**Background**

A car-parts plant tightens rings of bolts on hubs and covers with automatic assembly machines. It needs an electric nutrunner spindle, a servo motor with gearbox that bolts into the machine and drives one bolt. One spindle stands over each bolt.

**Goals**

- Tighten to 50 N m, in either direction of turn.
- Run down at 140 rpm or more.
- Tighten one bolt every 10 s, with up to 1 s near full torque, for one million tightenings.
- Measure torque in the spindle itself, reading to at least 65 N m. The reading must be checkable on the machine.
- Resolve the angle at the bolt to 0.5 degree.

**Constraints**

- Spindles must reach bolts 45 mm apart on circles of up to six bolts, and stand side by side in rows at 65 mm pitch.
- Overall length is at most 450 mm and mass at most 5 kg.
- The drive is a 12.7 mm square to ISO 1174, carrying a 0.5 kg socket and a feed force of 200 N.
- Existing machine plates have a 30 H7 bore on the drive's axis. Three M6 screws pass through them: two at 13.7 mm along and 21.5 mm to each side, one at 51.5 mm along.
- The existing controller gives 200 V servo power for a 400 W motor, 24 V and 5 V. It also handles the emergency stop.
- A positive command must turn the drive the same way as the motor, as on the plant's in-line spindles.
- Exposed metal is bonded to earth (IEC 60204-1). Expect oil mist and dust, but no washing down.
- Volume is 300 a year, at a works cost of 2,000 euros or less.
- The maker is a machine shop that cuts its own gears. It can't grind tooth flanks, and special tooling must pay back within 1,500 spindles.

**Design reasoning**

**What the bolt asks of the motor**

The spindle must give 50 N m for a short time and much less on average. One second at 50 N m in ten is 50 × √0.1 = 15.8 N m lasting. With a motor that turns at 6,000 rpm, 140 rpm allows a ratio of at most 42.8:1.

Two bought frameless motor kits on one shaft give 0.64 N m lasting and 1.9 N m peak. At an assumed efficiency of 0.85, 50 N m needs at least 50 / (1.9 × 0.85) = 31:1. I take 7 × 5 × 23/22 = 36.6:1, which gives:

- 164 rpm
- 19.9 N m lasting
- 59 N m peak

**Getting the motor out of its neighbour's way**

| Question | Taken | Set aside | Why |
|---|---|---|---|
| Where the motor lies | 25 mm to the side of the drive | In line with the drive | 45 mm motors would touch at 45 mm pitch, before any ears or leads. Offset outward, neighbouring motors' axes stand at least 70 mm apart, on a circle of six. |
| Motor width | Two kits in tandem, 45 mm frame | One 60 mm motor | In a row at 65 mm, 60 mm frames leave 5 mm for hoods and leads; 45 mm frames leave 20 mm. |
| Offset drive | Three gears in a row | Two gears | A pair has fewer bearings and slightly lower tooth force, but reverses the drive. |
| Torque measurement | Still tube that carries the reaction | Motor current; gauges on the turning shaft | Current includes the friction of every gear stage. A turning shaft needs slip rings or telemetry. |

The head's flanges are 75 × 54 mm, with the drive near the narrow end. Two slanted faces lie 18.5 mm from its axis, so that six spindles can stand round a circle.

**Two reductions in one ring**

One planetary stage can't reach 35:1 in this width, so there are two. The cost aim decides their layout: both run in one 72-tooth, module 0.5 ring gear, cut in one bore with one broach. The suns have 12 and 18 teeth. The second stage's planets have 16.7 mm faces against 8 mm in the first, because they carry five times the torque.

The second sun and first carrier float, so the sun centres itself between its planets. The output carrier runs in two 20 × 32 × 7 ball bearings and drives the offset gears through a spline. The 10.9 mm neck beside that spline is the drive gear's thinnest loaded section: 50 × 22/23 = 47.8 N m gives 16 × 47,800 / (π × 10.9³) = 188 MPa of shear.

**The idler pays for the offset**

The offset gears are module 1 with 23, 17 and 22 teeth. At 50 N m the tooth force is 50 / 0.01042 = 4.8 kN. The idler takes it twice. The two forces lie about 49 degrees apart in right-hand tightening, so they add to 2 × 4.8 × cos 24.7° = 8.7 kN, or 4.4 kN per journal. Full-complement needle bearings with a 15 kN static rating give a factor of 3.4.

Above the gears, the forces would partly cancel in right-hand tightening but add in left-hand, and 50 N m is needed both ways. So the idler goes below, and the case stays low on top, where the grease plug fits under the flanges' height. The idler is the train's hardest-worked piece.

Teeth are hobbed and carburised, and only the journals are ground, since the shop can't grind flanks. The hob crowns the teeth by 0.01 mm. I estimate 1,470 MPa on the flanks, still to be proven; it acts only in a bolt's last quarter turn.

The output gear is one piece with its shaft. Feed force passes from the shaft's rear journal into a thrust ball bearing in the cover.

**A tube that measures the torque**

The tube round the output shaft is 22 mm outside and 19 mm inside. Shear is 16 × 50,000 × 22 / (π × (22⁴ − 19⁴)) = 54 MPa. With a shear modulus of 80 GPa, a full bridge of 45-degree gauges gives about 0.67 mV/V.

Nothing stiff may bypass the tube. The sleeve round it is bonded at the front and stops 0.5 mm short of the driven side, with an O-ring between. The amplifier block stops 1 mm short, with foam between.

Seven M4 screws on a 13 mm radius hold the tube's rear. At 4 N m each clamps about 5 kN, so friction holds 7 × 5,000 × 0.16 × 0.013 = 73 N m, above the motor's peak. With 0.12, as on oiled faces, it is only 55 N m, so the faces must be joined dry and the slip torque measured. A dowel stands beside them. At the front, a dowel 30 mm from the axis backs two M5 screws. Alone it would carry 50 / 0.030 = 1.7 kN, or 133 MPa of shear; its fatigue life is still to be worked out.

**Pieces, materials and processes at 300 a year**

| Pieces | Material | Process and what it asks |
|---|---|---|
| Mounting and transducer flanges, gear case | Steel C45 | Milled; related bores and dowel holes in one set-up |
| Gear case cover | Aluminium 7075 | Milled; carries bearing seats, saves mass |
| Adapter plate, motor frame and adapter, encoder cap, amplifier block and box | Aluminium 6061 | Milled; one stator housing design serves twice |
| Output shaft, offset gears, suns, planets | 16MnCr5 | Turned, hobbed, carburised; running seats ground |
| Torque tube, carriers, reducer case, motor shaft | 42CrMo4 | Turned, then milled or broached; motor shaft's seats ground |
| Nose ring; sleeve; spacer ring | Stainless 303; S235; C45 | Turned |
| Thrust plate; box lid and name plate | Phosphor bronze; aluminium 5052 | Laser cut; name plate rolled |
| Cable hoods | PBT-GF30 | Moulded; cable openings reach the rim, so two-plate tools need no slides |
| Gaskets | Closed-cell foam | Laser cut, no dies |
| Amplifier board | FR4 | Etched and soldered |

Castings would need patterns and would still be machined at every seat, so I mill from solid. Motor kits, encoder, bearings, seals, plugs and fasteners are bought.

**Leads, earth and signals**

The power lead enters a hood over both stators, where a clamp holds its jacket and a terminal block joins the windings in parallel. The rear stator is turned end for end so that both sets of leads meet at the middle ring; its red and black leads change places to keep the fields turning together. A second hood takes the encoder lead.

The earth core has its own screw. The motor's joint faces are masked from paint and meet bare.

The side box holds the bridge amplifier's board, whose circuit isn't in the model yet. It is to give 2.5 V at rest and 1.25 V more at 50 N m, so 65 N m reads 4.1 V; its range ends at 75 N m. A button on its lid is to simulate 50 N m for checking. The board's headers have five, four and two ways, so leads can't change places.

**Building and opening it**

1. Press bearings and dowels into the case before the tube is attached, so that no pressing loads the gauges.
2. Gauge and coat the tube, fit sleeve and flange, and bolt it to the case. Add block and mounting flange, potting the gauges on the way.
3. Load idler, drive gear and output shaft from the rear; close the cover.
4. Add plate, output carrier, reducer case and first stage.
5. Build the motor on its four tie bolts, set the encoder, and join it to the reducer.
6. Wire and close the box, then calibrate.

In service, three radial M3 screws release the motor with its sun. Four screws open the amplifier box. Grease goes in through a plug in the gear case.

**Check against the brief**

| Target | Verdict |
|---|---|
| 50 N m | Met by the motor: 59 N m peak. Gear strength to be worked out at root and flank, then tested |
| 140 rpm | Met: 164 rpm |
| Duty | Met on torque: 15.8 against 19.9 N m lasting. Heating to be tested |
| One million tightenings | To be tested; idler bearings and tooth flanks are the weak spots, whose life must be calculated first |
| Torque reading to 65 N m, checkable in place | Planned for 75 N m, with a button on the lid. Amplifier circuit to be designed, then range and accuracy tested |
| Angle 0.5° | Met as resolution: 360 / (2,000 × 36.6) = 0.005° per line. At 50 N m the output shaft twists 0.4° and the drive gear's rear journal and neck 0.3°, so the controller must subtract wind-up. Whether it can is to be asked of the plant; wind-up to be tested |
| Bolts 45 mm apart | Met: 40 mm at worst, with three or four on a circle |
| Rows at 65 mm | Met: about 56 mm, over the hoods |
| Length 450 mm | Met: 401 mm |
| Mass 5 kg | Estimated 3.8 kg; to be weighed |
| Square, plate bore and screws | Met: 29.97 mm pilot, three M6 threads |
| 200 N feed, 0.5 kg socket | Thrust bearing provided; to be tested |
| Controller's supplies | Met: 200 V, 400 W motor; 24 V amplifier; 5 V encoder |
| Same sense as the motor | Met, by the idler |
| Earth bonding; oil mist and dust | To be tested. Bonds for the glued sleeve and the painted amplifier block, box and lid aren't in the model yet; bare contact faces or straps must be added |
| Tooling paid back in 1,500 spindles | Not costed: two hood moulds, three tooth broaches, and 25° hobs in modules 0.5 and 1; quotes needed |
| 2,000 euros | Not costed. The shared ring gear, repeated housing, bought motor kits and unground teeth serve it; every piece must be priced before release |

There is no brake: with power off the drive holds nothing.

design.py (build123d, millimetres) builds the pieces and their assembly, and ends with product, the parts list, where each made piece names the folder of its shop programs. Its other words: bodies: what moves as one, the first standing still; joins: how the copies of a body hold; joints: a tree, each at 0 in the pose drawn; loose: taken away before the rest moves; couples: gears, screws, belts and cables; cables: drawn only; order: each copy with the way it comes from, and how far; show: about six seconds of the product at work; stands: false if it is held, hung or bolted down; mounted: what a wall, door or bench holds; planet: wheels on a carrier; yearly: how many are made in a year; spec: the ratings, loads, sizes and flows of such a product; drives: what moves each axis; tools: tool points with their payload; tolerances: datums, sizes and fits that matter, by piece. Part 1 of 4:

FILE: design.py
"""Fixtured offset nutrunner spindle, 50 N m: servo motor, 35:1 planetary reducer, offset gears, reaction torque tube."""
import math

from build123d import *

# In a piece's own coordinates z runs rearward, x toward the amplifier box and y downward.


def polar(radius, *angles, about=(0, 0)):
    return [(about[0] + radius * math.cos(math.radians(a)), about[1] + radius * math.sin(math.radians(a))) for a in angles]


def both(x, y):
    return [(x, -y), (x, y)]


def four(x, y):
    return both(x, y) + both(-x, y)


# ---------------------------------------------------------------- shop standards
LEAD = 0.3  # lead-in at holes, seats and spigots
EDGE = 0.4  # broken outside edges
SLIP = 0.03  # taken off a spigot
RUN = 0.02  # taken off a journal that runs on needles
CUP_GRIP, CUP_GRIP_ALUMINIUM = 0.02, 0.03  # taken off the seat of a needle cup, which it rounds and sizes
LIP_GRIP = 0.3  # a seal's lip is this much smaller than its shaft
# Dowels, and ball bearings with a light press fit, are drawn line to line, and needle bearings as plain rings
PITCH = {2: 0.4, 2.5: 0.45, 3: 0.5, 4: 0.7, 5: 0.8, 6: 1, 16: 1.5}
CLEAR = {2: 2.4, 2.5: 2.7, 3: 3.4, 4: 4.5, 5: 5.5}
COUNTERBORE = {3: (6, 3.3), 4: (7.5, 4.4), 5: (9.5, 5.5)}
CAP_HEAD = {2: (3.8, 1.5), 2.5: (4.5, 2), 3: (5.5, 2.5), 4: (7, 3), 5: (8.5, 4), 6: (10, 5)}
SUNK_HEAD = 6.72  # ISO 10642 M3
DOWEL, DOWEL_LENGTH = 4, 12
DOWEL_HOLE, DOWEL_SLIP, REAM_STOCK = DOWEL_LENGTH / 2 + 0.3, DOWEL + SLIP, 0.2
FLAT_CORE = 1.3  # where a thread's floor is thin, a flat drill goes only this far past the tap
SHIM = 0.5
KEY, KEY_LENGTH, KEY_PLAY = 3, 10, 0.1  # DIN 6885 A
FOAM, FOAM_GAP = 1.5, 1  # closed-cell sheet, squeezed by a third
PRESSURE_ANGLE = 25  # all teeth

# ---------------------------------------------------------------- bought bearings: bore, outside, width
SHAFT_NEEDLES = (17, 23, 12)
GEAR_NEEDLES = (13, 19, 12)
FULL_NEEDLES = (12, 18, 12)  # full complement, 15 kN static: both ends of the idler, and the output shaft's rear
PLANET_NEEDLES = (5, 8, 8)
THRUST_BEARING = (6, 14, 5)
CARRIER_BEARING = (20, 32, 7)
MOTOR_BEARING = (8, 22, 7)
NOSE_SEAL = (17, 23, 3)
MOTOR_SEAL = (8, 16, 4)
SHAFT_SEAT = SHAFT_NEEDLES[1] - CUP_GRIP

# ---------------------------------------------------------------- skeleton
AXIS_HEIGHT = 33
OFFSET = 25  # from the square drive to the motor's axis
MOTOR_CLOCK = 20
SQUARE_CLOCK = 10
FLANGE_THICK, LUG_THICK, NECK_LENGTH, TUBE_FLANGE_THICK = 12, 10, 14, 9
SENSOR_FLANGE_THICK, CASE_LENGTH, COVER_THICK, PLATE_THICK = 12, 63, 21, 17
REDUCER_LENGTH, ADAPTER_LENGTH = 53, 13
FRONT_BRACKET_LENGTH, STACK_LENGTH, MIDDLE_LENGTH, REAR_BRACKET_LENGTH, CAP_LENGTH = 27, 32, 17, 20, 22
# stations behind the mounting face
Z_LUG = FLANGE_THICK
Z_NECK = Z_LUG + LUG_THICK
Z_TUBE_FLANGE = Z_NECK + NECK_LENGTH
Z_SENSOR_FLANGE = Z_TUBE_FLANGE + TUBE_FLANGE_THICK
Z_CASE = Z_SENSOR_FLANGE + SENSOR_FLANGE_THICK
Z_COVER = Z_CASE + CASE_LENGTH
Z_PLATE = Z_COVER + COVER_THICK
Z_REDUCER = Z_PLATE + PLATE_THICK
Z_ADAPTER = Z_REDUCER + REDUCER_LENGTH
Z_MOTOR = Z_ADAPTER + ADAPTER_LENGTH
Z_STACK_1 = Z_MOTOR + FRONT_BRACKET_LENGTH
Z_MIDDLE = Z_STACK_1 + STACK_LENGTH
Z_STACK_2 = Z_MIDDLE + MIDDLE_LENGTH
Z_REAR_BRACKET = Z_STACK_2 + STACK_LENGTH
Z_CAP = Z_REAR_BRACKET + REAR_BRACKET_LENGTH

# ---------------------------------------------------------------- outline of the head's flanges
HEAD_D, HEAD_CENTRE, HEAD_HEIGHT = 75, 19.5, 54
NOSE_FLAT, NOSE_SLANT = 18.5, 30  # the two slanted faces: distance from the output, angle
OUTPUT_AT, DRIVE_AT = (0, 0), (OFFSET, 0)

# ---------------------------------------------------------------- mounting flange and torque tube
PILOT_D, PILOT_LENGTH = 30, 4  # enters a 30 H7 bore in the machine plate
MOUNT_HOLES = both(13.7, 21.5) + [(51.5, 0)]  # M6
FLANGE_SCREWS = both(30, 10.3)  # M5
LUG_DOWEL = [(FLANGE_SCREWS[0][0], 0)]
LUG_RADIUS = 37
NECK_D, TUBE_BORE, NECK_FILLET = 22, 19, 1  # 54 MPa of shear at 50 N m
# The tube and the gear case each enter the transducer flange by a spigot: diameter, length
TUBE_SPIGOT, CASE_SPIGOT = (33, 1.5), (34, 2)
TUBE_FLANGE_D, Z_TUBE_END = TUBE_SPIGOT[0] - SLIP, Z_SENSOR_FLANGE + TUBE_SPIGOT[1]
TUBE_CIRCLE, TUBE_THREAD = 13, 7.2
TUBE_SCREWS = polar(TUBE_CIRCLE, *range(-135, 180, 45))  # M4 of class 12.9 at 4 N m, which hold 73 N m by friction
TUBE_DOWEL = polar(TUBE_CIRCLE, 180)
CASE_RECESS = CASE_SPIGOT[1] + 0.2
SCREW_ROOM = (TUBE_BORE + 1, CASE_RECESS + COUNTERBORE[4][1])  # opens the counterbores into the shaft hole
NOSE_RING_BORE, NOSE_RING_LENGTH, NOSE_RING_PROUD = 19.5, 3, 0.5
Z_NOSE_RING = -PILOT_LENGTH - NOSE_RING_PROUD
Z_NOSE_SEAL = Z_NOSE_RING + NOSE_RING_LENGTH
Z_NOSE_NEEDLES = Z_NOSE_SEAL + NOSE_SEAL[2]
SLEEVE_D, SLEEVE_BORE, SLEEVE_SEAT = 36, 34, 2
SENSOR_GAP = 0.5  # only rubber and foam lie between sleeve or block and the driven side, so that nothing stiff bridges the tube
SLEEVE_LENGTH = Z_SENSOR_FLANGE - SENSOR_GAP - Z_NECK
SLEEVE_RING, RING_GROOVE, Z_RING_GROOVE = (31.5, 1.5), (31.7, 2), Z_TUBE_FLANGE + 1  # bore, cord; root, width
GAUGE_SIZE, GAUGE_FOIL, Z_GAUGE = 8, 0.2, 30
SOLDER_PAD, Z_SOLDER_PAD = (6, 5, 0.3), 32.5
GAUGE_LEAD, LEAD_SLOT, LEAD_HOLE, Z_LEAD_HOLE = 2.2, 4, 8, 34  # the sleeve's slot passes the lead, and the holes its plug
NAME_PLATE_THICK, NAME_PLATE_LENGTH, NAME_PLATE_ARC, Z_NAME_PLATE = 0.5, 20, 120, 23.5
RIVET_D, RIVET_HOLE, RIVET_LENGTH, RIVET_ANGLES, Z_RIVET = 1.48, 1.4, 3, (145, 215), 26.5
TUBE_OUTSIDE = [(PILOT_D - SLIP, -PILOT_LENGTH, 0.5), (PILOT_D - SLIP, Z_LUG), (2 * LUG_RADIUS, Z_LUG), (2 * LUG_RADIUS, Z_NECK),
                (SLEEVE_BORE - SLIP, Z_NECK), (SLEEVE_BORE - SLIP, Z_NECK + SLEEVE_SEAT, LEAD), (NECK_D, Z_NECK + SLEEVE_SEAT, -NECK_FILLET),
                (NECK_D, Z_TUBE_FLANGE, -NECK_FILLET), (TUBE_FLANGE_D, Z_TUBE_FLANGE), (TUBE_FLANGE_D, Z_RING_GROOVE), (RING_GROOVE[0], Z_RING_GROOVE),
                (RING_GROOVE[0], Z_RING_GROOVE + RING_GROOVE[1]), (TUBE_FLANGE_D, Z_RING_GROOVE + RING_GROOVE[1]), (TUBE_FLANGE_D, Z_TUBE_END, LEAD)]
TUBE_INSIDE = [(SHAFT_SEAT, -PILOT_LENGTH, 0.5), (SHAFT_SEAT, Z_NOSE_NEEDLES + SHAFT_NEEDLES[2]),
               (TUBE_BORE, Z_NOSE_NEEDLES + SHAFT_NEEDLES[2]), (TUBE_BORE, Z_TUBE_END, LEAD)]
NOSE_RING_OUTSIDE = [(SHAFT_SEAT + 0.04, 0, LEAD), (SHAFT_SEAT + 0.04, NOSE_RING_LENGTH, LEAD)]
NOSE_RING_INSIDE = [(NOSE_RING_BORE, 0, LEAD), (NOSE_RING_BORE, NOSE_RING_LENGTH)]
SLEEVE_OUTSIDE = [(SLEEVE_D, 0), (SLEEVE_D, SLEEVE_LENGTH)]
SLEEVE_INSIDE = [(SLEEVE_BORE, 0, LEAD), (SLEEVE_BORE, SLEEVE_LENGTH)]

# ---------------------------------------------------------------- offset gears: module, teeth, shift, backlash
# 1470 MPa on the flanks at 50 N m, which acts only in a bolt's last quarter turn. The hob crowns them by 0.01, which isn't drawn
OUTPUT_TEETH, DRIVE_TEETH, IDLER_TEETH = (1, 23, 0.1, 0.05), (1, 22, 0.1, 0.05), (1, 17, 0.2, 0.05)
OUTPUT_TIP, DRIVE_TIP, IDLER_TIP = 25, 24, 19.1  # shortened, so that the tips keep a tough core
OUTPUT_CENTRES, DRIVE_CENTRES = 20.29, 19.79  # working centre distances to the idler
IDLER_X = (OFFSET**2 + OUTPUT_CENTRES**2 - DRIVE_CENTRES**2) / (2 * OFFSET)
# The waist leaves room for the idler only below the other two, where its bearings take 4.4 kN each at 50 N m.
IDLER_AT = (IDLER_X, math.sqrt(OUTPUT_CENTRES**2 - IDLER_X**2))
GEAR_FACE, JOURNAL_FILLET, END_PLAY, TIP_ROOM = 38, 0.5, 0.3, 0.6
POCKETS = [(OUTPUT_AT, OUTPUT_TIP + TIP_ROOM), (DRIVE_AT, DRIVE_TIP + TIP_ROOM), (IDLER_AT, IDLER_TIP + TIP_ROOM)]
POCKET_DEPTH, POCKET_SLOT = GEAR_FACE + 2 * SHIM + END_PLAY, 15
Z_GEARS = Z_COVER - POCKET_DEPTH / 2
Z_POCKET_FLOOR = Z_COVER - POCKET_DEPTH
CUP_DEPTH = GEAR_NEEDLES[2]
GEAR_END = GEAR_FACE / 2 + CUP_DEPTH
GEAR_JOURNAL, FULL_JOURNAL = GEAR_NEEDLES[0] - RUN, FULL_NEEDLES[0] - RUN
# the drive gear's tail is an involute spline, with a neck for the hob to run out in
TAIL_TEETH, TAIL_TIP, TAIL_NECK, TAIL_FILLET = (0.5, 24, 0.2, 0.02), 12.9, 10.9, 0.8
NECK_START, TAIL_START, TAIL_END = GEAR_END + 0.5, GEAR_END + 7, GEAR_END + 19
SOCKET_BORE, SOCKET_ROOT, SOCKET_DEPTH, SOCKET_PILOT_DEPTH = 11.4, 13.2, 14.5, 16.5
GEAR_OUTSIDE = [(GEAR_JOURNAL, -GEAR_END, 0.5), (GEAR_JOURNAL, -GEAR_FACE / 2, -JOURNAL_FILLET), (DRIVE_TIP, -GEAR_FACE / 2, LEAD),
                (DRIVE_TIP, GEAR_FACE / 2, LEAD), (GEAR_JOURNAL, GEAR_FACE / 2, -JOURNAL_FILLET), (GEAR_JOURNAL, NECK_START),
                (TAIL_NECK, NECK_START, -TAIL_FILLET), (TAIL_NECK, TAIL_START, -TAIL_FILLET), (TAIL_TIP, TAIL_START), (TAIL_TIP, TAIL_END, 0.7)]
IDLER_OUTSIDE = [(FULL_JOURNAL, -GEAR_END, 0.5), (FULL_JOURNAL, -GEAR_FACE / 2, -JOURNAL_FILLET), (IDLER_TIP, -GEAR_FACE / 2, LEAD),
                 (IDLER_TIP, GEAR_FACE / 2, LEAD), (FULL_JOURNAL, GEAR_FACE / 2, -JOURNAL_FILLET), (FULL_JOURNAL, GEAR_END, 0.5)]

# ---------------------------------------------------------------- output shaft, in one piece with its gear
SQUARE, SQUARE_CORNERS, SQUARE_LENGTH, SHAFT_PROUD = 12.7, 16.6, 15.5, 27  # 1/2 inch drive square to ISO 1174-2
CROSS_HOLE, CROSS_HOLE_BACK = 4.2, 7.5
CENTRE_HOLE = 2.5
SHAFT_D = SHAFT_NEEDLES[0] - RUN
Z_SHAFT_NEEDLES = Z_CASE - CASE_SPIGOT[1]
SHOULDER_D, Z_SHOULDER = 20.4, Z_POCKET_FLOOR + END_PLAY  # keeps the shaft in
OUTPUT_FACE = 37  # its teeth stay clear of the idler's shims, so that only shoulder and thrust bearing take end loads
Z_TEETH = (Z_GEARS - OUTPUT_FACE / 2, Z_GEARS + OUTPUT_FACE / 2)
Z_THRUST = Z_COVER + CUP_DEPTH + 0.2  # the feed force passes from the rear journal's end into a ball bearing in the cover
STUB_D, Z_SHAFT_END = THRUST_BEARING[0] - 0.15, Z_THRUST + THRUST_BEARING[2] - 1
SHAFT_OUTSIDE = [(SQUARE_CORNERS, -SHAFT_PROUD, 1), (SQUARE_CORNERS, SQUARE_LENGTH - SHAFT_PROUD), (SHAFT_D, SQUARE_LENGTH - SHAFT_PROUD + 0.7),
                 (SHAFT_D, Z_SHOULDER, -JOURNAL_FILLET), (SHOULDER_D, Z_SHOULDER), (SHOULDER_D, Z_TEETH[0]), (OUTPUT_TIP, Z_TEETH[0], LEAD),
                 (OUTPUT_TIP, Z_TEETH[1], LEAD), (FULL_JOURNAL, Z_TEETH[1], -JOURNAL_FILLET), (FULL_JOURNAL, Z_THRUST, 0.5), (STUB_D, Z_THRUST),
                 (STUB_D, Z_SHAFT_END, 0.5)]

# ---------------------------------------------------------------- gear case, its flange and cover
CASE_FLANGE_THICK, WAIST_TOP, WAIST_RADIUS = 10, 17.5, 21
WAIST_BLEND, BLEND_DEPTH = 1.5, 1.6  # the waist runs on into the cover, and blends into its face
BELLY_ANGLE = 30  # the underside runs down to the flange to take the idler
FRONT_SCREWS = MOUNT_HOLES[:2]  # M5, heads to the front
BACK_SCREWS = both(43, 22)  # M5, heads to the rear
CASE_DOWEL = [(30, 20)]
COVER_SCREWS = [(12, -12.6), (32, 16.5)] + both(40.4, 8.9)  # M4
NOSE_SCREW = [(-12.4, 9.5)]  # M3
COVER_DOWELS = [(-12.8, -9.7), (OFFSET, 21)]  # run on into the adapter plate
COVER_DOWEL_LENGTH = 32
THRUST_RECESS = (THRUST_BEARING[1] + 0.5, Z_THRUST + THRUST_BEARING[2] - Z_COVER)
SHAFT_HOLE, TAIL_HOLE = 17.5, 14
CASE_THREAD, COVER_THREAD, REDUCER_THREAD = 9.2, 10, 8.2
LIGHTENING_AT, LIGHTENING = (34, 0), (30, 8)
HUB_RECESS = (26, 5.5)
PRY_SLOT, PRY_OFFSET = (7, 2, 3), 9  # width, depth, length; along the slanted face
PLATE_PRY_AT = 35  # in the plate's underside
PLUG_AT, PLUG_LENGTH = (OFFSET, 95), 5  # M6 grease plug: x and station; it clears the teeth even without its washer
PLUG_WASHER = (6.2, 9.9, 1)  # DIN 7603

# ---------------------------------------------------------------- planetary reducer
# 7:1 and then 5:1 in one ring; the output stage's flanks bear 1260 MPa at 50 N m
FIRST_SUN_TEETH, NARROW_TEETH = (0.5, 12, 0, 0.04), (0.5, 30, 0, 0.04)
SECOND_SUN_TEETH, WIDE_TEETH = (0.5, 18, 0, 0.04), (0.5, 27, 0, 0.04)
RING_TEETH = (0.5, 72, 0, -0.04)
RING_BORE, RING_ROOT = 35.1, 37.25
SPLINE_BORE, SPLINE_ROOT = 8.1, 10.15  # the second sun's own teeth are its spline
FIRST_RATIO, SECOND_RATIO = [1 + RING_TEETH[1] / sun[1] for sun in (FIRST_SUN_TEETH, SECOND_SUN_TEETH)]
FIRST_SUN_TIP, NARROW_TIP, SECOND_SUN_TIP, WIDE_TIP = [m * (n + 2) for m, n, *_ in (FIRST_SUN_TEETH, NARROW_TEETH, SECOND_SUN_TEETH, WIDE_TEETH)]
NARROW_CIRCLE, WIDE_CIRCLE = [m * (RING_TEETH[1] - n) / 2 for m, n, *_ in (NARROW_TEETH, WIDE_TEETH)]
PLANET_ANGLES = (0, 120, 240)
NARROW_PINS, WIDE_PINS = polar(NARROW_CIRCLE, *PLANET_ANGLES), polar(WIDE_CIRCLE, *PLANET_ANGLES)
PIN_D, PLANET_RACE, CAGE_WIDTH = PLANET_NEEDLES[0], PLANET_NEEDLES[1] + RUN, PLANET_NEEDLES[2]
PIN_HOLE = PIN_D - 0.03  # the pins are pressed in: the long ones to the holes' floor, the short ones flush on the anvil
SHIM_RECESS = (10.3, 0.3)  # holds a wide planet's shims while it slides into its window
NARROW_FACE, WIDE_FACE = CAGE_WIDTH, 2 * CAGE_WIDTH + 2 * SHIM_RECESS[1] + 0.1
NARROW_OUTSIDE = [(NARROW_TIP, 0, LEAD), (NARROW_TIP, NARROW_FACE, LEAD)]
NARROW_INSIDE = [(PLANET_RACE, 0, LEAD), (PLANET_RACE, NARROW_FACE, LEAD)]
WIDE_OUTSIDE = [(WIDE_TIP, 0, LEAD), (WIDE_TIP, WIDE_FACE, LEAD)]
WIDE_INSIDE = [(SHIM_RECESS[0], 0), SHIM_RECESS, (PLANET_RACE, SHIM_RECESS[1], LEAD), (PLANET_RACE, WIDE_FACE - SHIM_RECESS[1], LEAD),
               (SHIM_RECESS[0], WIDE_FACE - SHIM_RECESS[1]), (SHIM_RECESS[0], WIDE_FACE)]
LONG_PIN, SHORT_PIN = 24, 14
LONG_PIN_DEPTH = LONG_PIN + 0.5
CARRIER_D, CARRIER_SHOULDER, CARRIER_MOUTH = 34, 23, 12
FRONT_CHEEK, REAR_CHEEK = 6, 4
WINDOW_WIDTH, WINDOW_LENGTH, WINDOW_RADIUS, WINDOW_FLOOR = 17.5, WIDE_FACE + 2 * (SHIM - SHIM_RECESS[1]) + 0.2, 2, 2.5
HUB_PROUD, CLIP_GROOVE, CLIP_THICK, CLIP_OUTSIDE = 4.5, (19.2, 1.3), 1.2, 22.7
BEARING_PAIR = 2 * CARRIER_BEARING[2]
PLATE_HOLE = 28
# the output carrier's stations count from the adapter plate's front face
CARRIER_FRONT = PLATE_THICK + 1
WINDOW_FRONT = CARRIER_FRONT + FRONT_CHEEK
CARRIER_REAR = WINDOW_FRONT + WINDOW_LENGTH + REAR_CHEEK
CARRIER_OUTSIDE = [(CARRIER_BEARING[0], -HUB_PROUD, 0.5), (CARRIER_BEARING[0], -CLIP_GROOVE[1]), (CLIP_GROOVE[0], -CLIP_GROOVE[1]), (CLIP_GROOVE[0], 0),
                   (CARRIER_BEARING[0], 0), (CARRIER_BEARING[0], BEARING_PAIR), (CARRIER_SHOULDER, BEARING_PAIR), (CARRIER_SHOULDER, CARRIER_FRONT),
                   (CARRIER_D, CARRIER_FRONT, LEAD), (CARRIER_D, CARRIER_REAR, LEAD)]
FIRST_CARRIER_D, FIRST_CARRIER_THICK = 32, 5.5
FIRST_CARRIER_OUTSIDE = [(FIRST_CARRIER_D, 0, LEAD), (FIRST_CARRIER_D, FIRST_CARRIER_THICK, LEAD)]
FIRST_CARRIER_INSIDE = [(SPLINE_BORE, 0), (SPLINE_BORE, FIRST_CARRIER_THICK)]
Z_WIDE_PLANET = Z_PLATE + WINDOW_FRONT + (WINDOW_LENGTH - WIDE_FACE) / 2
Z_FIRST_CARRIER = Z_PLATE + CARRIER_REAR + SHIM + 0.1
Z_NARROW_PLANET = Z_FIRST_CARRIER + FIRST_CARRIER_THICK + SHIM + 0.05
Z_SECOND_SUN, SECOND_SUN_LENGTH = Z_PLATE + WINDOW_FRONT + 0.1, 27
SECOND_SUN_OUTSIDE = [(SECOND_SUN_TIP, 0, LEAD), (SECOND_SUN_TIP, SECOND_SUN_LENGTH, LEAD)]
Z_FIRST_SUN = Z_SECOND_SUN + SECOND_SUN_LENGTH + 0.5
FIRST_SUN_FACE, SUN_NECK_D, SUN_HUB_D, SUN_HUB_START, FIRST_SUN_LENGTH = 9, 4.6, 17, 21, 35
SUN_BORE_DEPTH, SUN_SCREW_AT, SUN_SCREW_LENGTH = 12, 25.5, 5
FIRST_SUN_OUTSIDE = [(FIRST_SUN_TIP, 0, LEAD), (FIRST_SUN_TIP, FIRST_SUN_FACE), (SUN_NECK_D, FIRST_SUN_FACE, -0.5), (SUN_NECK_D, SUN_HUB_START - 2, -0.5),
                     (SUN_HUB_D, SUN_HUB_START), (SUN_HUB_D, FIRST_SUN_LENGTH, LEAD)]
THRUST_PLATE = (10, 37, 1)

# ---------------------------------------------------------------- reducer case and motor adapter
REDUCER_D, REDUCER_MOUTH = 42, 37.5
REDUCER_FLANGE_D, REDUCER_FLANGE_FLATS, REDUCER_FLANGE_THICK, REDUCER_SPIGOT = 63, 46, 6, 1.7
REDUCER_RECESS = REDUCER_SPIGOT + 0.3  # the case seats on its flange, and its spigot only centres it
REDUCER_SCREWS = (27, (43, 152, 208, 317))  # M5: radius, angles
RING_START, RING_END = 6, 43.4
REDUCER_OUTSIDE = [(REDUCER_D - SLIP, -REDUCER_SPIGOT, LEAD), (REDUCER_D - SLIP, 0), (REDUCER_FLANGE_D, 0, LEAD), (REDUCER_FLANGE_D, REDUCER_FLANGE_THICK, LEAD),
                   (REDUCER_D, REDUCER_FLANGE_THICK), (REDUCER_D, REDUCER_LENGTH, LEAD)]
REDUCER_INSIDE = [(REDUCER_MOUTH, -REDUCER_SPIGOT, LEAD), (REDUCER_MOUTH, RING_START), (RING_BORE, RING_START), (RING_BORE, RING_END),
                  (REDUCER_MOUTH, RING_END), (REDUCER_MOUTH, REDUCER_LENGTH, LEAD)]
RADIAL_SCREWS, RADIAL_SCREW_BACK = (80, 200, 320), 4.6  # M3 countersunk: angles, distance from the case's end
ADAPTER_SPIGOT = REDUCER_LENGTH - RING_END - THRUST_PLATE[2] - 0.2
ADAPTER_SPIGOT_D, ADAPTER_NECK, ADAPTER_BORE, ADAPTER_THREAD = REDUCER_MOUTH - 0.07, 4, 19, 6.6

# ---------------------------------------------------------------- motor; x points to an ear, y to the hoods
MOTOR_SIZE, FRAME_CORNER, HOOD_SEAT, SEAT_WIDTH = 45, 25.5, 20, 28
EAR_SCREWS, EAR_RADIUS, EAR_THICK, KEY_GROOVE = [(26.3, 0), (-26.3, 0)], 3.8, 20, 7.2  # M4
TIE_BOLTS, TIE_LENGTH, TIE_NOTCH, TIE_SEAT = four(22.5, 5.5), 100, 6.2, 12  # M3
CAP_SCREWS = four(19, 9.7)  # M2
TIE_THREAD, CAP_THREAD, EARTH_THREAD, ENCODER_THREAD = 8, 6, 6, 5
MOTOR_PILOT = (30, 2.5)  # the 30 mm pilot of a 40 mm servo frame
STACK_SPIGOT, WINDING_ROOM, WINDING_DEPTH = (36, 1.5), 33.5, 6
# Two frameless kits work on one shaft. Keys line up their stators, their magnets and the encoder's flat
STATOR_LENGTH, STATOR_BORE, SLOT_RADII, SLOTS, SLOT_ARC = 28, 20.8, (11.6, 15.2), 9, 22
STATOR_KEY_AT = (0, -STACK_SPIGOT[0] / 2)  # behind a tooth
WINDING_HEAD = 4.5  # potted, and 1.5 clear of the frame all round
MAGNET, KEYSEAT_DEPTH = (12, 20, STACK_LENGTH), 1.8
MAGNET_SEAT = MAGNET[0] - 0.1
KEYSEAT_FLOOR = MAGNET_SEAT / 2 - KEYSEAT_DEPTH
SUN_CHAMBER, BRACKET_HOLE = (ADAPTER_BORE, 5), 14
EARTH_NOTCH, EARTH_NOTCH_OFFSET = (9, 3, 9), 10  # width, depth, length; from the 45 degree line through the axis
FRONT_BEARING_AT, REAR_BEARING_AT, WAVE_GAP = 13.5, 7, 1.6
WAVE_WASHER, LOCK_WASHER = (16, 21.7, 0.3), (3.2, 6, 0.4)
FRONT_SEAT = MOTOR_BEARING[1] - 0.02  # the front bearing is pressed in, the rear one floats on the wave washer
Z_FRONT_BEARING, Z_REAR_BEARING = Z_MOTOR + FRONT_BEARING_AT, Z_REAR_BRACKET + REAR_BEARING_AT
LEAD_NOTCH = (6, 3)  # open at the middle ring's ends, so that the stators' leads are laid in as the stack is built
WIRE_HOLE, CAP_WIRE_AT, EARTH_STUD_AT = 5, -5, 5.8
CAP_D, CAP_BORE, CAP_END, CAP_FLANGE, CAP_ROUND, CAP_SPIGOT = 40, 35, 2, 3, 2, 1.5
CAP_END_D, CAP_FLANGE_D, CAP_PAD, CAP_PAD_LENGTH, CAP_SCALLOP = 38, 49, 31, 19, 4.4
ENCODER_D, ENCODER_LENGTH, ENCODER_BORE, ENCODER_FOOT = 30, 12, 5, 2
ENCODER_SCREWS, ENCODER_TRIM, ENCODER_BOSS = [(14, 0), (-14, 0)], 2, 1.5  # M2, in slots that trim the commutation by 8 degrees each way
DISC_HUB_D, DISC_HUB, DISC_SCREW_AT, DISC_SCREW_LENGTH = 9.4, (1.5, 16.5), 14.2, 3  # the hub slides on the shaft to set the disc's gap
Z_ENCODER = Z_CAP + CAP_SPIGOT
Z_MOTOR_SHAFT, Z_MOTOR_SHAFT_END = Z_FIRST_SUN + FIRST_SUN_LENGTH - SUN_BORE_DEPTH + 0.6, Z_ENCODER + DISC_HUB[1]
SHAFT_FLAT, DISC_FLAT = (3.3, 9), (2, 5)  # from the axis, length
MOTOR_SHAFT_STEPS = [(MOTOR_BEARING[0] - RUN, Z_MOTOR_SHAFT, 0.5), (MOTOR_BEARING[0] - RUN, Z_FRONT_BEARING - 2), (MOTOR_BEARING[0], Z_FRONT_BEARING - 1.5),
                     (MOTOR_BEARING[0], Z_FRONT_BEARING + MOTOR_BEARING[2]), (MAGNET_SEAT, Z_FRONT_BEARING + MOTOR_BEARING[2], LEAD),
                     (MAGNET_SEAT, Z_MIDDLE), (MAGNET[0] + 3, Z_MIDDLE), (MAGNET[0] + 3, Z_STACK_2), (MAGNET_SEAT, Z_STACK_2),
                     (MAGNET_SEAT, Z_REAR_BEARING, LEAD), (MOTOR_BEARING[0], Z_REAR_BEARING), (MOTOR_BEARING[0], Z_ENCODER, LEAD),
                     (ENCODER_BORE - RUN, Z_ENCODER), (ENCODER_BORE - RUN, Z_MOTOR_SHAFT_END, LEAD)]
MOTOR_SHAFT_OUTSIDE = [(d, z - Z_MOTOR_SHAFT, *corner) for d, z, *corner in MOTOR_SHAFT_STEPS]
Z_STACKS = (Z_STACK_1, Z_STACK_2)
KEYSEATS = [z + STACK_LENGTH / 2 - Z_MOTOR_SHAFT for z in Z_STACKS]

# ---------------------------------------------------------------- cable hoods; z stands on the seat, y points forward
HOOD_HEIGHT, HOOD_WALL, HOOD_DRAFT, HOOD_FLOOR, HOOD_CORNER, SCALLOP = 10.5, 1.6, 8, 2, 4.2, 4.6
HOOD_FOOT, GASKET_MARGIN = 4.2, 0.5  # a hood stands on feet round its screws, which limit the squeeze of its gasket
BOSS_WIDTH = SCALLOP + 2 * HOOD_WALL - 0.4
GATE_STEP, GATE_LAND, SHUT_OFF = 2, 5, 4  # the parting line steps up over a small facet, so that the gate stands clear of the gasket
POWER_HOOD, Z_POWER_HOOD = (22, 74), 301.5
POWER_HOOD_SCREWS = four(8.2, (Z_STACK_2 - Z_STACK_1) / 2)  # M2
ENCODER_HOOD, Z_ENCODER_HOOD, ENCODER_HOOD_NOSE = (24, 22), 359.5, 35
ENCODER_HOOD_SCREWS = [(8.3, -4.5), (-8.3, -4.5)]  # M2
POWER_CABLE, ENCODER_CABLE, BUSH_WALL, BUSH_GRIP, BUSH_INSIDE = 5, 6.5, 1, 0.5, 3.6
# Under the power hood, the front stator housing carries the cord clamp and the rear one the terminal block
FITTING_SCREWS, FITTING_AT, FITTING_FOOT = [(6.6, 0), (-6.6, 0)], 19.8, (17, 4.4)  # M2
CLAMP_BED, CLAMP_EAR, CLAMP_GRIP = 3.6, 1.8, 0.8
TERMINALS, TERMINAL_PITCH, TERMINAL_FOOT, TERMINAL_HEIGHT = (15, 8.5, 8), 5, 2.4, 4.7
CRIMP_RING = (ENCODER_CABLE - BUSH_GRIP, 8.5, 3)  # on the encoder lead's jacket, behind its bush

# ---------------------------------------------------------------- amplifier box; z stands on the block, x points rearward
BLOCK_HEIGHT, BLOCK_START, BLOCK_END, BLOCK_LENGTH = 30, 11.5, 58.5, Z_SENSOR_FLANGE - FOAM_GAP - Z_NECK
GAP_SEAL_WIDTH = 3  # keeps chips out from between block and transducer flange
BOX_LENGTH, BOX_DEPTH, BOX_FLOOR, BOX_END_WALL, BOX_SIDE_WALL, BOX_CORNER = 73, 26.5, 3, 7, 2, 3.5
LID_THICK, LID_SCREW_INSET = 2, 3
LID_LAND = 5  # the lid seats on metal at both ends of its gasket
LID_SCREWS = both(LID_SCREW_INSET, 11.5) + both(BOX_LENGTH - LID_SCREW_INSET, 11.5)  # M3
BOX_SCREWS = both(10.5, 7.5) + both(18.5, 7.5)  # M3
BOX_LEAD_HOLE = (Z_LEAD_HOLE - Z_NECK, 0)
POTTING_SCREW_AT = 47  # M3 countersunk, closes the hole through which lead and gauges are potted in silicone gel
FLANGE_THREAD, BOX_THREAD, POTTING_THREAD, POST_THREAD = 15.5, 7, 9.5, 5.2
BUTTON_AT, BUTTON_HOLE = (26, 0), 7
SOCKET_THREAD, SOCKET_HEIGHT = 16, 15
BOARD, BOARD_THICK, BOARD_CENTRE, POST_HEIGHT, POST_RADIUS, POST_FILLET = (48, 25), 1.6, 39, 9, 3, 3.2
BOARD_HOLES = [(-11, -9.5), (21, 9.5)]  # M2.5
POSTS = [(BOARD_CENTRE + x, y) for x, y in BOARD_HOLES]

# ---------------------------------------------------------------- spacer ring, tied to the square; plugs
SPACER_OUTSIDE = [(33, 0, 0.5), (33, 4, 0.5)]
SPACER_INSIDE = [(17.2, 0, LEAD), (17.2, 4, 2.5)]
SPACER_TILT = 29
SPACER_AT = (2.5, CROSS_HOLE_BACK - SHAFT_PROUD, (SPACER_OUTSIDE[0][0] / 2 - SPACER_OUTSIDE[0][2]) * math.sin(math.radians(SPACER_TILT)))
POWER_PLUG, POWER_PLUG_AT = (12, 26, 11), (51, 220)
ENCODER_PLUG, ENCODER_PLUG_AT = (22.5, 30, 14), (79.5, 200)
BOOT_LENGTH, BOOT_WALL = 20, 1.75


# ================================================================ features
UP = (Align.CENTER, Align.CENTER, Align.MIN)
DOWN = (Align.CENTER, Align.CENTER, Align.MAX)


def from_front(z, places):
    return [Plane((x, y, z), (1, 0, 0), (0, 0, 1)) for x, y in places]


def from_rear(z, places):
    return [Plane((x, y, z), (1, 0, 0), (0, 0, -1)) for x, y in places]


def from_outside(radius, z, *angles):
    return [Plane((x, y, z), (0, 0, 1), (-x, -y, 0)) for x, y in polar(radius, *angles)]


def hole(mouths, d, depth, lead=LEAD):
    """Holes with a lead-in; each mouth is a plane whose normal points into the metal."""
    with Locations(*mouths):
        Cylinder(d / 2, depth, align=UP, mode=Mode.SUBTRACT)
        if lead:
            Cone(d / 2 + lead, d / 2, lead, align=UP, mode=Mode.SUBTRACT)


def tapped(mouths, d, depth, lead=0, core=None):
    """A blind thread; its core hole is two pitches deeper, unless told otherwise."""
    hole(mouths, d, depth, lead)
    hole(mouths, d - PITCH[d], depth + (core or 2 * PITCH[d]), 0)


def reamed(mouths, d=DOWEL, depth=DOWEL_HOLE):
    """A blind pin hole, with its pilot a little deeper."""
    hole(mouths, d, depth)
    hole(mouths, round(d - REAM_STOCK, 1), depth + 0.5, 0)


def countersunk(mouths, depth):
    hole([m.offset(-1) for m in mouths], CLEAR[3], depth + 1, (SUNK_HEAD - CLEAR[3]) / 2 + 1)


def break_edges(part, z):
    """Chamfers the outline of the largest face at z."""
    face = part.faces().filter_by(Plane.XY).filter_by_position(Axis.Z, z - 0.01, z + 0.01).sort_by(SortBy.AREA)[-1]
    chamfer(face.outer_wire().edges(), EDGE)


def turned_points(outside, inside=()):
    """Half section of a turned piece as (radius, z, radius of the arc that ends there). A profile lists (diameter, z) from front
    to rear; a third number is the chamfer at that corner, or if negative its fillet."""
    inside = inside or [(0, outside[0][1]), (0, outside[-1][1])]
    corners = [(Vector(d / 2, z), size[0] if size else 0) for d, z, *size in [*outside, *reversed(inside)]]
    points = []
    for (before, _), (corner, size), (after, _) in zip(corners[-1:] + corners, corners, corners[1:] + corners):
        back, on = (before - corner).normalized(), (after - corner).normalized()
        reach = size if size >= 0 else -size / math.tan(math.radians(back.get_angle(on)) / 2)
        a, b = corner + back * reach, corner + on * reach
        points += [(a.X, a.Y, 0), (b.X, b.Y, math.copysign(size, back.cross(on).Z) if size < 0 else 0)] if size else [(a.X, a.Y, 0)]
    return points


def turned(outside, inside=()):
    points = turned_points(outside, inside)
    with BuildSketch(Plane.XZ) as section:
        with BuildLine():
            for a, b in zip(points[-1:] + points, points):
                RadiusArc(a[:2], b[:2], b[2]) if b[2] else Line(a[:2], b[:2])
        make_face()
    return section.sketch


def flank(teeth, inner, outer, count):
    """Points (radius, angle from the tooth's middle) on an involute flank."""
    module, number, shift, backlash = teeth
    pressure = math.radians(PRESSURE_ANGLE)
    base = module * number / 2 * math.cos(pressure)
    half = (math.pi / 2 + 2 * shift * math.tan(pressure) - backlash / module) / number + math.tan(pressure) - pressure
    inner = max(inner, base)
    radii = [inner + (outer - inner) * (k / (count - 1)) ** 1.5 for k in range(count)]
    return [(r, math.degrees(half - math.tan(math.acos(base / r)) + math.acos(base / r))) for r in radii]


def tooth_gaps(teeth):
    """What the hob cuts from a gear blank; a tooth stays on +x."""
    module, number, shift, _ = teeth
    root, step = module * (number / 2 - 1.25 + shift), 360 / number
    side = flank(teeth, root, module * (number / 2 + 1.1 + shift), 5)
    with BuildSketch() as gap:
        with BuildLine():
            near = Spline(*[polar(r, a)[0] for r, a in side])
            far = Spline(*[polar(r, step - a)[0] for r, a in side])
            ThreePointArc(near @ 0, polar(root, step / 2)[0], far @ 0)
            Polyline(near @ 1, polar(side[-1][0] + module, step / 2)[0], far @ 1)
        make_face()
    with BuildSketch() as gaps:
        with PolarLocations(0, number):
            add(gap.sketch)
    return gaps.sketch


def broach_outline(teeth, bore, root, count):
    """Corners of the broach for inner teeth; a gap lies on +x."""
    side = flank(teeth, bore / 2 - 0.05, root / 2, count)
    tooth = [(r, -a) for r, a in side] + side[::-1]
    return [polar(r, a + k * 360 / teeth[1])[0] for k in range(teeth[1]) for r, a in tooth]


RING_BROACH = broach_outline(RING_TEETH, RING_BORE, RING_ROOT, 3)
SPLINE_BROACH = broach_outline((*SECOND_SUN_TEETH[:3], -0.02), SPLINE_BORE, SPLINE_ROOT, 4)
SOCKET_BROACH = broach_outline((*TAIL_TEETH[:3], -0.02), SOCKET_BORE, SOCKET_ROOT, 3)


# ================================================================ outlines
def slant_x(y):
    return (y * math.cos(math.radians(NOSE_SLANT)) - NOSE_FLAT) / math.sin(math.radians(NOSE_SLANT))


def head_outline():
    top = HEAD_HEIGHT / 2
    with BuildSketch() as outline:
        with Locations((HEAD_CENTRE, 0)):
            Circle(HEAD_D / 2)
        Polygon((slant_x(0), 0), (slant_x(top), -top), (HEAD_D, -top), (HEAD_D, top), (slant_x(top), top), align=None, mode=Mode.INTERSECT)
    return outline.sketch


def waist_sides():
    """The waist's top, end and belly, run on beyond the head's outline."""
    touch = polar(WAIST_RADIUS, BELLY_ANGLE, about=DRIVE_AT)[0]
    foot = (touch[0] - (HEAD_HEIGHT - touch[1]) * math.tan(math.radians(BELLY_ANGLE)), HEAD_HEIGHT)
    shoulder = (OFFSET + math.sqrt(WAIST_RADIUS**2 - WAIST_TOP**2), -WAIST_TOP)
    with BuildSketch() as outline:
        with BuildLine():
            Polyline(touch, foot, (-HEAD_D, HEAD_HEIGHT), (-HEAD_D, -WAIST_TOP), shoulder)
            ThreePointArc(shoulder, (OFFSET + WAIST_RADIUS, 0), touch)
        make_face()
    return outline.sketch


def waist_outline():
    with BuildSketch() as outline:
        add(waist_sides())
        add(head_outline(), mode=Mode.INTERSECT)
    return outline.sketch


def lug_outline():
    end = math.sqrt(LUG_RADIUS**2 - (BLOCK_HEIGHT / 2) ** 2), BLOCK_HEIGHT / 2
    touch = polar(SLEEVE_D / 2, math.degrees(math.atan2(end[1], end[0]) + math.acos(SLEEVE_D / 2 / LUG_RADIUS)))[0]
    with BuildSketch() as outline:
        with BuildLine():
            ThreePointArc((end[0], -end[1]), (LUG_RADIUS, 0), end)
            Line(end, touch)
            ThreePointArc(touch, (-SLEEVE_D / 2, 0), (touch[0], -touch[1]))
            Line((touch[0], -touch[1]), (end[0], -end[1]))
        make_face()
    return outline.sketch


def pry_slots():
    width, depth, _ = PRY_SLOT
    with BuildSketch() as slots:
        for side in (1, -1):
            with Locations(Rot(0, 0, side * (90 + NOSE_SLANT)) * Pos(NOSE_FLAT + 2, -side * PRY_OFFSET)):
                RectangleRounded(2 * (depth + 2), width, 2)
    return slots.sketch


def plate_pry_slot():
    width, depth, _ = PRY_SLOT
    with BuildSketch() as slot:
        with Locations((PLATE_PRY_AT, HEAD_HEIGHT / 2 + 2)):
            RectangleRounded(width, 2 * (depth + 2), 2)
    return slot.sketch


def pocket_slot():
    with BuildSketch() as slot:
        with Locations((OFFSET / 2, 0)):
            SlotCenterToCenter(OFFSET, POCKET_SLOT)
    return slot.sketch


def block_outline():
    with BuildSketch() as outline:
        with Locations(((BLOCK_START + BLOCK_END) / 2, 0)):
            Rectangle(BLOCK_END - BLOCK_START, BLOCK_HEIGHT)
        Circle(SLEEVE_D / 2 + 0.1, mode=Mode.SUBTRACT)
    return outline.sketch


def gap_seal_outline():
    with BuildSketch() as outline:
        add(block_outline())
        with Locations((HEAD_CENTRE, 0)):
            Circle(HEAD_D / 2 - EDGE, mode=Mode.INTERSECT)
        add(offset(outline.sketch, -GAP_SEAL_WIDTH, mode=Mode.PRIVATE), mode=Mode.SUBTRACT)
    return outline.sketch


def eye_outline():
    """A circle with two square corners, rounded into ears."""
    with BuildSketch() as outline:
        Circle(MOTOR_SIZE / 2)
        touch = MOTOR_SIZE / 2 / math.sqrt(2)
        Polygon((2 * touch, 0), (touch, touch), (-touch, touch), (-2 * touch, 0), (-touch, -touch), (touch, -touch), align=None)
        fillet([v for v in outline.vertices() if abs(v.X) > MOTOR_SIZE / 2 + 1], EAR_RADIUS)
    return outline.sketch


def frame_outline():
    """The motor's section: the ears cut back and grooved for a key, and two facets that rise to a flat for the hoods."""
    corner = MOTOR_SIZE / math.sqrt(2) - FRAME_CORNER
    with BuildSketch() as outline:
        add(eye_outline())
        with Locations((0, HOOD_SEAT)):
            Rectangle(2 * FRAME_CORNER, 2 * MOTOR_SIZE, align=(Align.CENTER, Align.MAX), mode=Mode.INTERSECT)
        Polygon((FRAME_CORNER, corner), (SEAT_WIDTH / 2, HOOD_SEAT), (-SEAT_WIDTH / 2, HOOD_SEAT), (-FRAME_CORNER, corner), align=None)
        with Locations(*EAR_SCREWS):
            Circle(KEY_GROOVE / 2, mode=Mode.SUBTRACT)
    return outline.sketch


def tie_notches():
    with BuildSketch() as notches:
        for x, y in TIE_BOLTS:
            with Locations(Pos(x, y) * Rot(0, 0, math.degrees(math.atan2(y, x))) * Pos(TIE_NOTCH / 2, 0)):
                SlotCenterToCenter(TIE_NOTCH, TIE_NOTCH)
    return notches.sketch


EARTH_NOTCHES = [Rot(0, 0, a) * Pos(MOTOR_SIZE / 2 - EARTH_NOTCH[1], EARTH_NOTCH_OFFSET) for a in (-45, 135)]
EARTH_MOUTH = Plane(EARTH_NOTCHES[0] * Pos(0, 0, EARTH_NOTCH[2] / 2) * Rot(0, -90, 0))


def earth_notches():
    with BuildSketch() as notches:
        with Locations(*EARTH_NOTCHES):
            RectangleRounded(2 * EARTH_NOTCH[0], EARTH_NOTCH[0], 1.6, align=(Align.MIN, Align.CENTER))
    return notches.sketch


def cap_flange_outline():
    with BuildSketch() as outline:
        add(frame_outline())
        Circle(CAP_FLANGE_D / 2, mode=Mode.INTERSECT)
    return outline.sketch


def cap_body_outline():
    with BuildSketch() as outline:
        Rectangle(CAP_PAD, MOTOR_SIZE, align=(Align.CENTER, Align.MIN))
        add(frame_outline(), mode=Mode.INTERSECT)
        Circle(CAP_D / 2)
        with Locations(*CAP_SCREWS):
            Circle(CAP_SCALLOP / 2, mode=Mode.SUBTRACT)
        fillet([v for v in outline.vertices() if abs(abs(v.X) - CAP_PAD / 2) < 0.01 and math.hypot(v.X, v.Y) < CAP_D / 2 + 0.01], 2)
    return outline.sketch


def box_outline():
    with BuildSketch() as outline:
        with Locations((BOX_LENGTH / 2, 0)):
            Rectangle(BOX_LENGTH, BLOCK_HEIGHT)
    return outline.sketch


def gasket_outline():
    with BuildSketch() as outline:
        with Locations((BOX_LENGTH / 2, 0)):
            Rectangle(BOX_LENGTH - 2 * LID_LAND, BLOCK_HEIGHT)
    return outline.sketch


def box_room(posts=False):
    wall = BLOCK_HEIGHT / 2 - BOX_SIDE_WALL
    with BuildSketch() as room:
        with Locations((BOX_LENGTH / 2, 0)):
            RectangleRounded(BOX_LENGTH - 2 * BOX_END_WALL, 2 * wall, BOX_CORNER)
        if posts:
            for x, y in POSTS:
                with Locations((x, y + math.copysign(POST_RADIUS, y))):
                    SlotCenterToCenter(2 * POST_RADIUS, 2 * POST_RADIUS, rotation=90, mode=Mode.SUBTRACT)
            with Locations((BOX_LENGTH - BOX_END_WALL, BLOCK_HEIGHT / 2)):
                Rectangle(2 * (BOX_LENGTH - BOX_END_WALL - POSTS[1][0]), BLOCK_HEIGHT - 2 * (POSTS[1][1] - POST_RADIUS), mode=Mode.SUBTRACT)
            feet = [(POSTS[0][0] - POST_RADIUS, -wall), (POSTS[0][0] + POST_RADIUS, -wall), (POSTS[1][0] - POST_RADIUS, wall),
                    (BOX_LENGTH - BOX_END_WALL, POSTS[1][1] - POST_RADIUS)]
            fillet([v for v in room.vertices() if any(math.dist((v.X, v.Y), foot) < 0.01 for foot in feet)], POST_FILLET)
    return room.sketch


# ================================================================ transducer
def make_mounting_flange():
    with BuildPart() as flange:
        extrude(head_outline(), FLANGE_THICK)
        break_edges(flange, 0)
        break_edges(flange, FLANGE_THICK)
        hole(from_rear(FLANGE_THICK, [OUTPUT_AT]), PILOT_D, FLANGE_THICK, 0.5)
        hole(from_front(0, MOUNT_HOLES), 6, FLANGE_THICK)
        hole(from_front(0, FLANGE_SCREWS), *COUNTERBORE[5])
        hole(from_rear(FLANGE_THICK, FLANGE_SCREWS), CLEAR[5], FLANGE_THICK)
        reamed(from_rear(FLANGE_THICK, LUG_DOWEL), DOWEL_SLIP)
    return flange.part


def make_torque_tube():
    with BuildPart() as tube:
        revolve(turned(TUBE_OUTSIDE, TUBE_INSIDE), Axis.Z)
        with BuildSketch(Plane.XY.offset(Z_LUG)):
            Circle(LUG_RADIUS + 1)
            add(lug_outline(), mode=Mode.SUBTRACT)
        extrude(amount=LUG_THICK, mode=Mode.SUBTRACT)
        hole(from_front(Z_LUG, FLANGE_SCREWS), CLEAR[5], LUG_THICK, 0)
        reamed(from_front(Z_LUG, LUG_DOWEL))
        tapped(from_rear(Z_TUBE_END, TUBE_SCREWS), 4, TUBE_THREAD)
        reamed(from_rear(Z_TUBE_END, TUBE_DOWEL))
    return tube.part


def make_nose_ring():
    with BuildPart() as ring:
        revolve(turned(NOSE_RING_OUTSIDE, NOSE_RING_INSIDE), Axis.Z)
    return ring.part


SLEEVE_RIVET_MOUTHS = from_outside(SLEEVE_D / 2, Z_RIVET - Z_NECK, *RIVET_ANGLES)


def make_sensor_sleeve():
    with BuildPart() as sleeve:
        revolve(turned(SLEEVE_OUTSIDE, SLEEVE_INSIDE), Axis.Z)
        with BuildSketch(Plane.YZ):
            SlotCenterToCenter(2 * (Z_LEAD_HOLE - Z_NECK), LEAD_SLOT, rotation=90)
        extrude(amount=SLEEVE_D, mode=Mode.SUBTRACT)
        hole(SLEEVE_RIVET_MOUTHS, RIVET_HOLE, 2, 0)
    return sleeve.part


def make_name_plate():
    with BuildPart() as plate:
        Cylinder(SLEEVE_D / 2 + NAME_PLATE_THICK, NAME_PLATE_LENGTH, align=UP)
        Cylinder(SLEEVE_D / 2, NAME_PLATE_LENGTH, align=UP, mode=Mode.SUBTRACT)
        with BuildSketch():
            Polygon((0, 0), *polar(SLEEVE_D, 180 - NAME_PLATE_ARC / 2, 180, 180 + NAME_PLATE_ARC / 2), align=None)
        extrude(amount=NAME_PLATE_LENGTH, mode=Mode.INTERSECT)
        hole(from_outside(SLEEVE_D / 2 + 1, Z_RIVET - Z_NAME_PLATE, *RIVET_ANGLES), RIVET_HOLE + 0.4, 2, 0)
    return plate.part


BLOCK_SCREW_MOUTHS = [Plane((BLOCK_END, y, z), (0, 0, 1), (-1, 0, 0)) for z, y in BOX_SCREWS]

BLOCK_LEAD_MOUTH = [Plane((BLOCK_END, 0, BOX_LEAD_HOLE[0]), (0, 0, 1), (-1, 0, 0))]
POTTING_MOUTH = [Plane((POTTING_SCREW_AT, -BLOCK_HEIGHT / 2, BOX_LEAD_HOLE[0]), (1, 0, 0), (0, 1, 0))]


def make_amplifier_block():
    with BuildPart() as block:
        extrude(block_outline(), BLOCK_LENGTH)
        tapped(from_front(0, FLANGE_SCREWS), 5, FLANGE_THREAD, LEAD)
        tapped(BLOCK_SCREW_MOUTHS, 3, BOX_THREAD)
        hole(BLOCK_LEAD_MOUTH, LEAD_HOLE, BLOCK_END - BLOCK_START, 0)
        hole(POTTING_MOUTH, 3, POTTING_THREAD, (SUNK_HEAD - 3) / 2)
        hole(POTTING_MOUTH, 3 - PITCH[3], BLOCK_HEIGHT / 2, 0)
    return block.part


def make_gap_seal():
    with BuildPart() as seal:
        extrude(gap_seal_outline(), FOAM)
    return seal.part


def make_transducer_flange():
    thick = SENSOR_FLANGE_THICK
    with BuildPart() as flange:
        extrude(head_outline(), thick)
        break_edges(flange, 0)
        break_edges(flange, thick)
        hole(from_front(0, [OUTPUT_AT]), *TUBE_SPIGOT)
        hole(from_front(0, [OUTPUT_AT]), TUBE_BORE, thick, 0)
        hole(from_rear(thick, [OUTPUT_AT]), CASE_SPIGOT[0], CASE_RECESS)
        hole(from_rear(thick, [OUTPUT_AT]), *SCREW_ROOM, 0)
        hole(from_rear(thick, TUBE_SCREWS), COUNTERBORE[4][0], SCREW_ROOM[1], 0)
        hole(from_front(0, TUBE_SCREWS), CLEAR[4], thick, 0)
        hole(from_front(TUBE_SPIGOT[1], TUBE_DOWEL), DOWEL_SLIP, thick)
        reamed(from_rear(thick, CASE_DOWEL), DOWEL_SLIP)
        hole(from_front(0, FRONT_SCREWS), CLEAR[5], thick, 0)
        hole(from_front(0, BACK_SCREWS), 5, thick)
        extrude(Pos(0, 0, thick) * pry_slots(), -PRY_SLOT[2], mode=Mode.SUBTRACT)
    return flange.part


CROSS_MOUTH = from_outside(SQUARE / 2, CROSS_HOLE_BACK - SHAFT_PROUD, 0)


def make_output_shaft():
    with BuildPart() as shaft:
        revolve(turned(SHAFT_OUTSIDE), Axis.Z)
        with BuildSketch(Plane.XY.offset(-SHAFT_PROUD)):
            Circle(SHAFT_D)
            Rectangle(SQUARE - 0.04, SQUARE - 0.04, mode=Mode.SUBTRACT)
        extrude(amount=SQUARE_LENGTH, mode=Mode.SUBTRACT)
        hole(CROSS_MOUTH, CROSS_HOLE, SQUARE, 0)
        with Locations(*from_front(-SHAFT_PROUD, [OUTPUT_AT]), *from_rear(Z_SHAFT_END, [OUTPUT_AT])):
            Cone(CENTRE_HOLE / 2, 0, CENTRE_HOLE / 2 / math.tan(math.radians(30)), align=UP, mode=Mode.SUBTRACT)
        extrude(Pos(0, 0, Z_GEARS) * tooth_gaps(OUTPUT_TEETH), OUTPUT_FACE / 2, both=True, mode=Mode.SUBTRACT)
    return shaft.part


def make_spacer_ring():
    with BuildPart() as ring:
        revolve(turned(SPACER_OUTSIDE, SPACER_INSIDE), Axis.Z)
    return ring.part


# ================================================================ offset gear head
PLUG_MOUTH = [Plane((PLUG_AT[0], -WAIST_TOP, PLUG_AT[1] - Z_CASE), (1, 0, 0), (0, 1, 0))]


def make_gear_case():
    floor = CASE_LENGTH - POCKET_DEPTH
    with BuildPart() as case:
        extrude(head_outline(), CASE_FLANGE_THICK)
        extrude(waist_outline(), CASE_LENGTH)
        break_edges(case, 0)
        break_edges(case, CASE_LENGTH)
        Cylinder((CASE_SPIGOT[0] - SLIP) / 2, CASE_SPIGOT[1], align=DOWN)
        break_edges(case, -CASE_SPIGOT[1])
        for place, d in POCKETS:
            hole(from_rear(CASE_LENGTH, [place]), d, POCKET_DEPTH, 0)
        extrude(Pos(0, 0, floor) * pocket_slot(), POCKET_DEPTH, mode=Mode.SUBTRACT)
        hole(from_rear(floor, [DRIVE_AT]), GEAR_NEEDLES[1] - CUP_GRIP, CUP_DEPTH)
        hole(from_rear(floor, [IDLER_AT]), FULL_NEEDLES[1] - CUP_GRIP, CUP_DEPTH)
        hole(from_rear(floor, [OUTPUT_AT]), SHAFT_HOLE, floor, JOURNAL_FILLET)
        hole(from_front(-CASE_SPIGOT[1], [OUTPUT_AT]), SHAFT_SEAT, SHAFT_NEEDLES[2])
        hole(from_front(0, [LIGHTENING_AT]), *LIGHTENING, 0)
        tapped(from_front(0, FRONT_SCREWS), 5, CASE_THREAD, LEAD, FLAT_CORE)
        hole(from_front(0, BACK_SCREWS), CLEAR[5], CASE_FLANGE_THICK, 0)
        reamed(from_front(0, CASE_DOWEL))
        reamed(from_rear(CASE_LENGTH, COVER_DOWELS))
        tapped(from_rear(CASE_LENGTH, COVER_SCREWS), 4, COVER_THREAD)
        tapped(from_rear(CASE_LENGTH, NOSE_SCREW), 3, COVER_THREAD)
        hole(PLUG_MOUTH, 6, WAIST_TOP, 0)
    return case.part


REDUCER_HOLES = polar(REDUCER_SCREWS[0], *REDUCER_SCREWS[1])
PLATE_HOLES = polar(REDUCER_SCREWS[0], *REDUCER_SCREWS[1], about=DRIVE_AT)


def waist_relief():
    with BuildPart() as relief:
        with Locations((HEAD_CENTRE, 0)):
            Box(HEAD_D + 4, HEAD_HEIGHT + 4, BLEND_DEPTH, align=UP)
        extrude(waist_sides(), BLEND_DEPTH, mode=Mode.SUBTRACT)
        floor = relief.edges().group_by(Axis.Z)[-1]
        fillet([e for e in floor if abs(e.center().X - HEAD_CENTRE) < HEAD_D / 2 and abs(e.center().Y) < HEAD_HEIGHT / 2], WAIST_BLEND)
    return relief.part


def make_gear_case_cover():
    with BuildPart() as cover:
        extrude(head_outline(), COVER_THICK)
        break_edges(cover, 0)
        break_edges(cover, COVER_THICK)
        add(waist_relief(), mode=Mode.SUBTRACT)
        hole(from_front(0, [DRIVE_AT]), GEAR_NEEDLES[1] - CUP_GRIP_ALUMINIUM, CUP_DEPTH)
        hole(from_front(0, [OUTPUT_AT, IDLER_AT]), FULL_NEEDLES[1] - CUP_GRIP_ALUMINIUM, CUP_DEPTH)
        hole(from_front(0, [OUTPUT_AT]), *THRUST_RECESS, 0)
        hole(from_rear(COVER_THICK, [DRIVE_AT]), *HUB_RECESS, 0)
        hole(from_rear(COVER_THICK, [DRIVE_AT]), TAIL_HOLE, COVER_THICK, 0)
        hole(from_front(0, COVER_DOWELS), DOWEL_SLIP, COVER_THICK)
        for places, d in ((COVER_SCREWS, 4), (NOSE_SCREW, 3)):
            hole(from_front(0, places), CLEAR[d], COVER_THICK, 0)
            hole(from_rear(COVER_THICK, places), *COUNTERBORE[d], 0)
        tapped(from_rear(COVER_THICK, PLATE_HOLES), 5, REDUCER_THREAD, LEAD, FLAT_CORE)
    return cover.part


def make_offset_gear():
    with BuildPart() as gear:
        revolve(turned(GEAR_OUTSIDE), Axis.Z)
        extrude(tooth_gaps(DRIVE_TEETH), GEAR_FACE / 2, both=True, mode=Mode.SUBTRACT)
        extrude(Pos(0, 0, TAIL_END) * tooth_gaps(TAIL_TEETH), TAIL_START - TAIL_END - TAIL_FILLET, mode=Mode.SUBTRACT)
    return gear.part
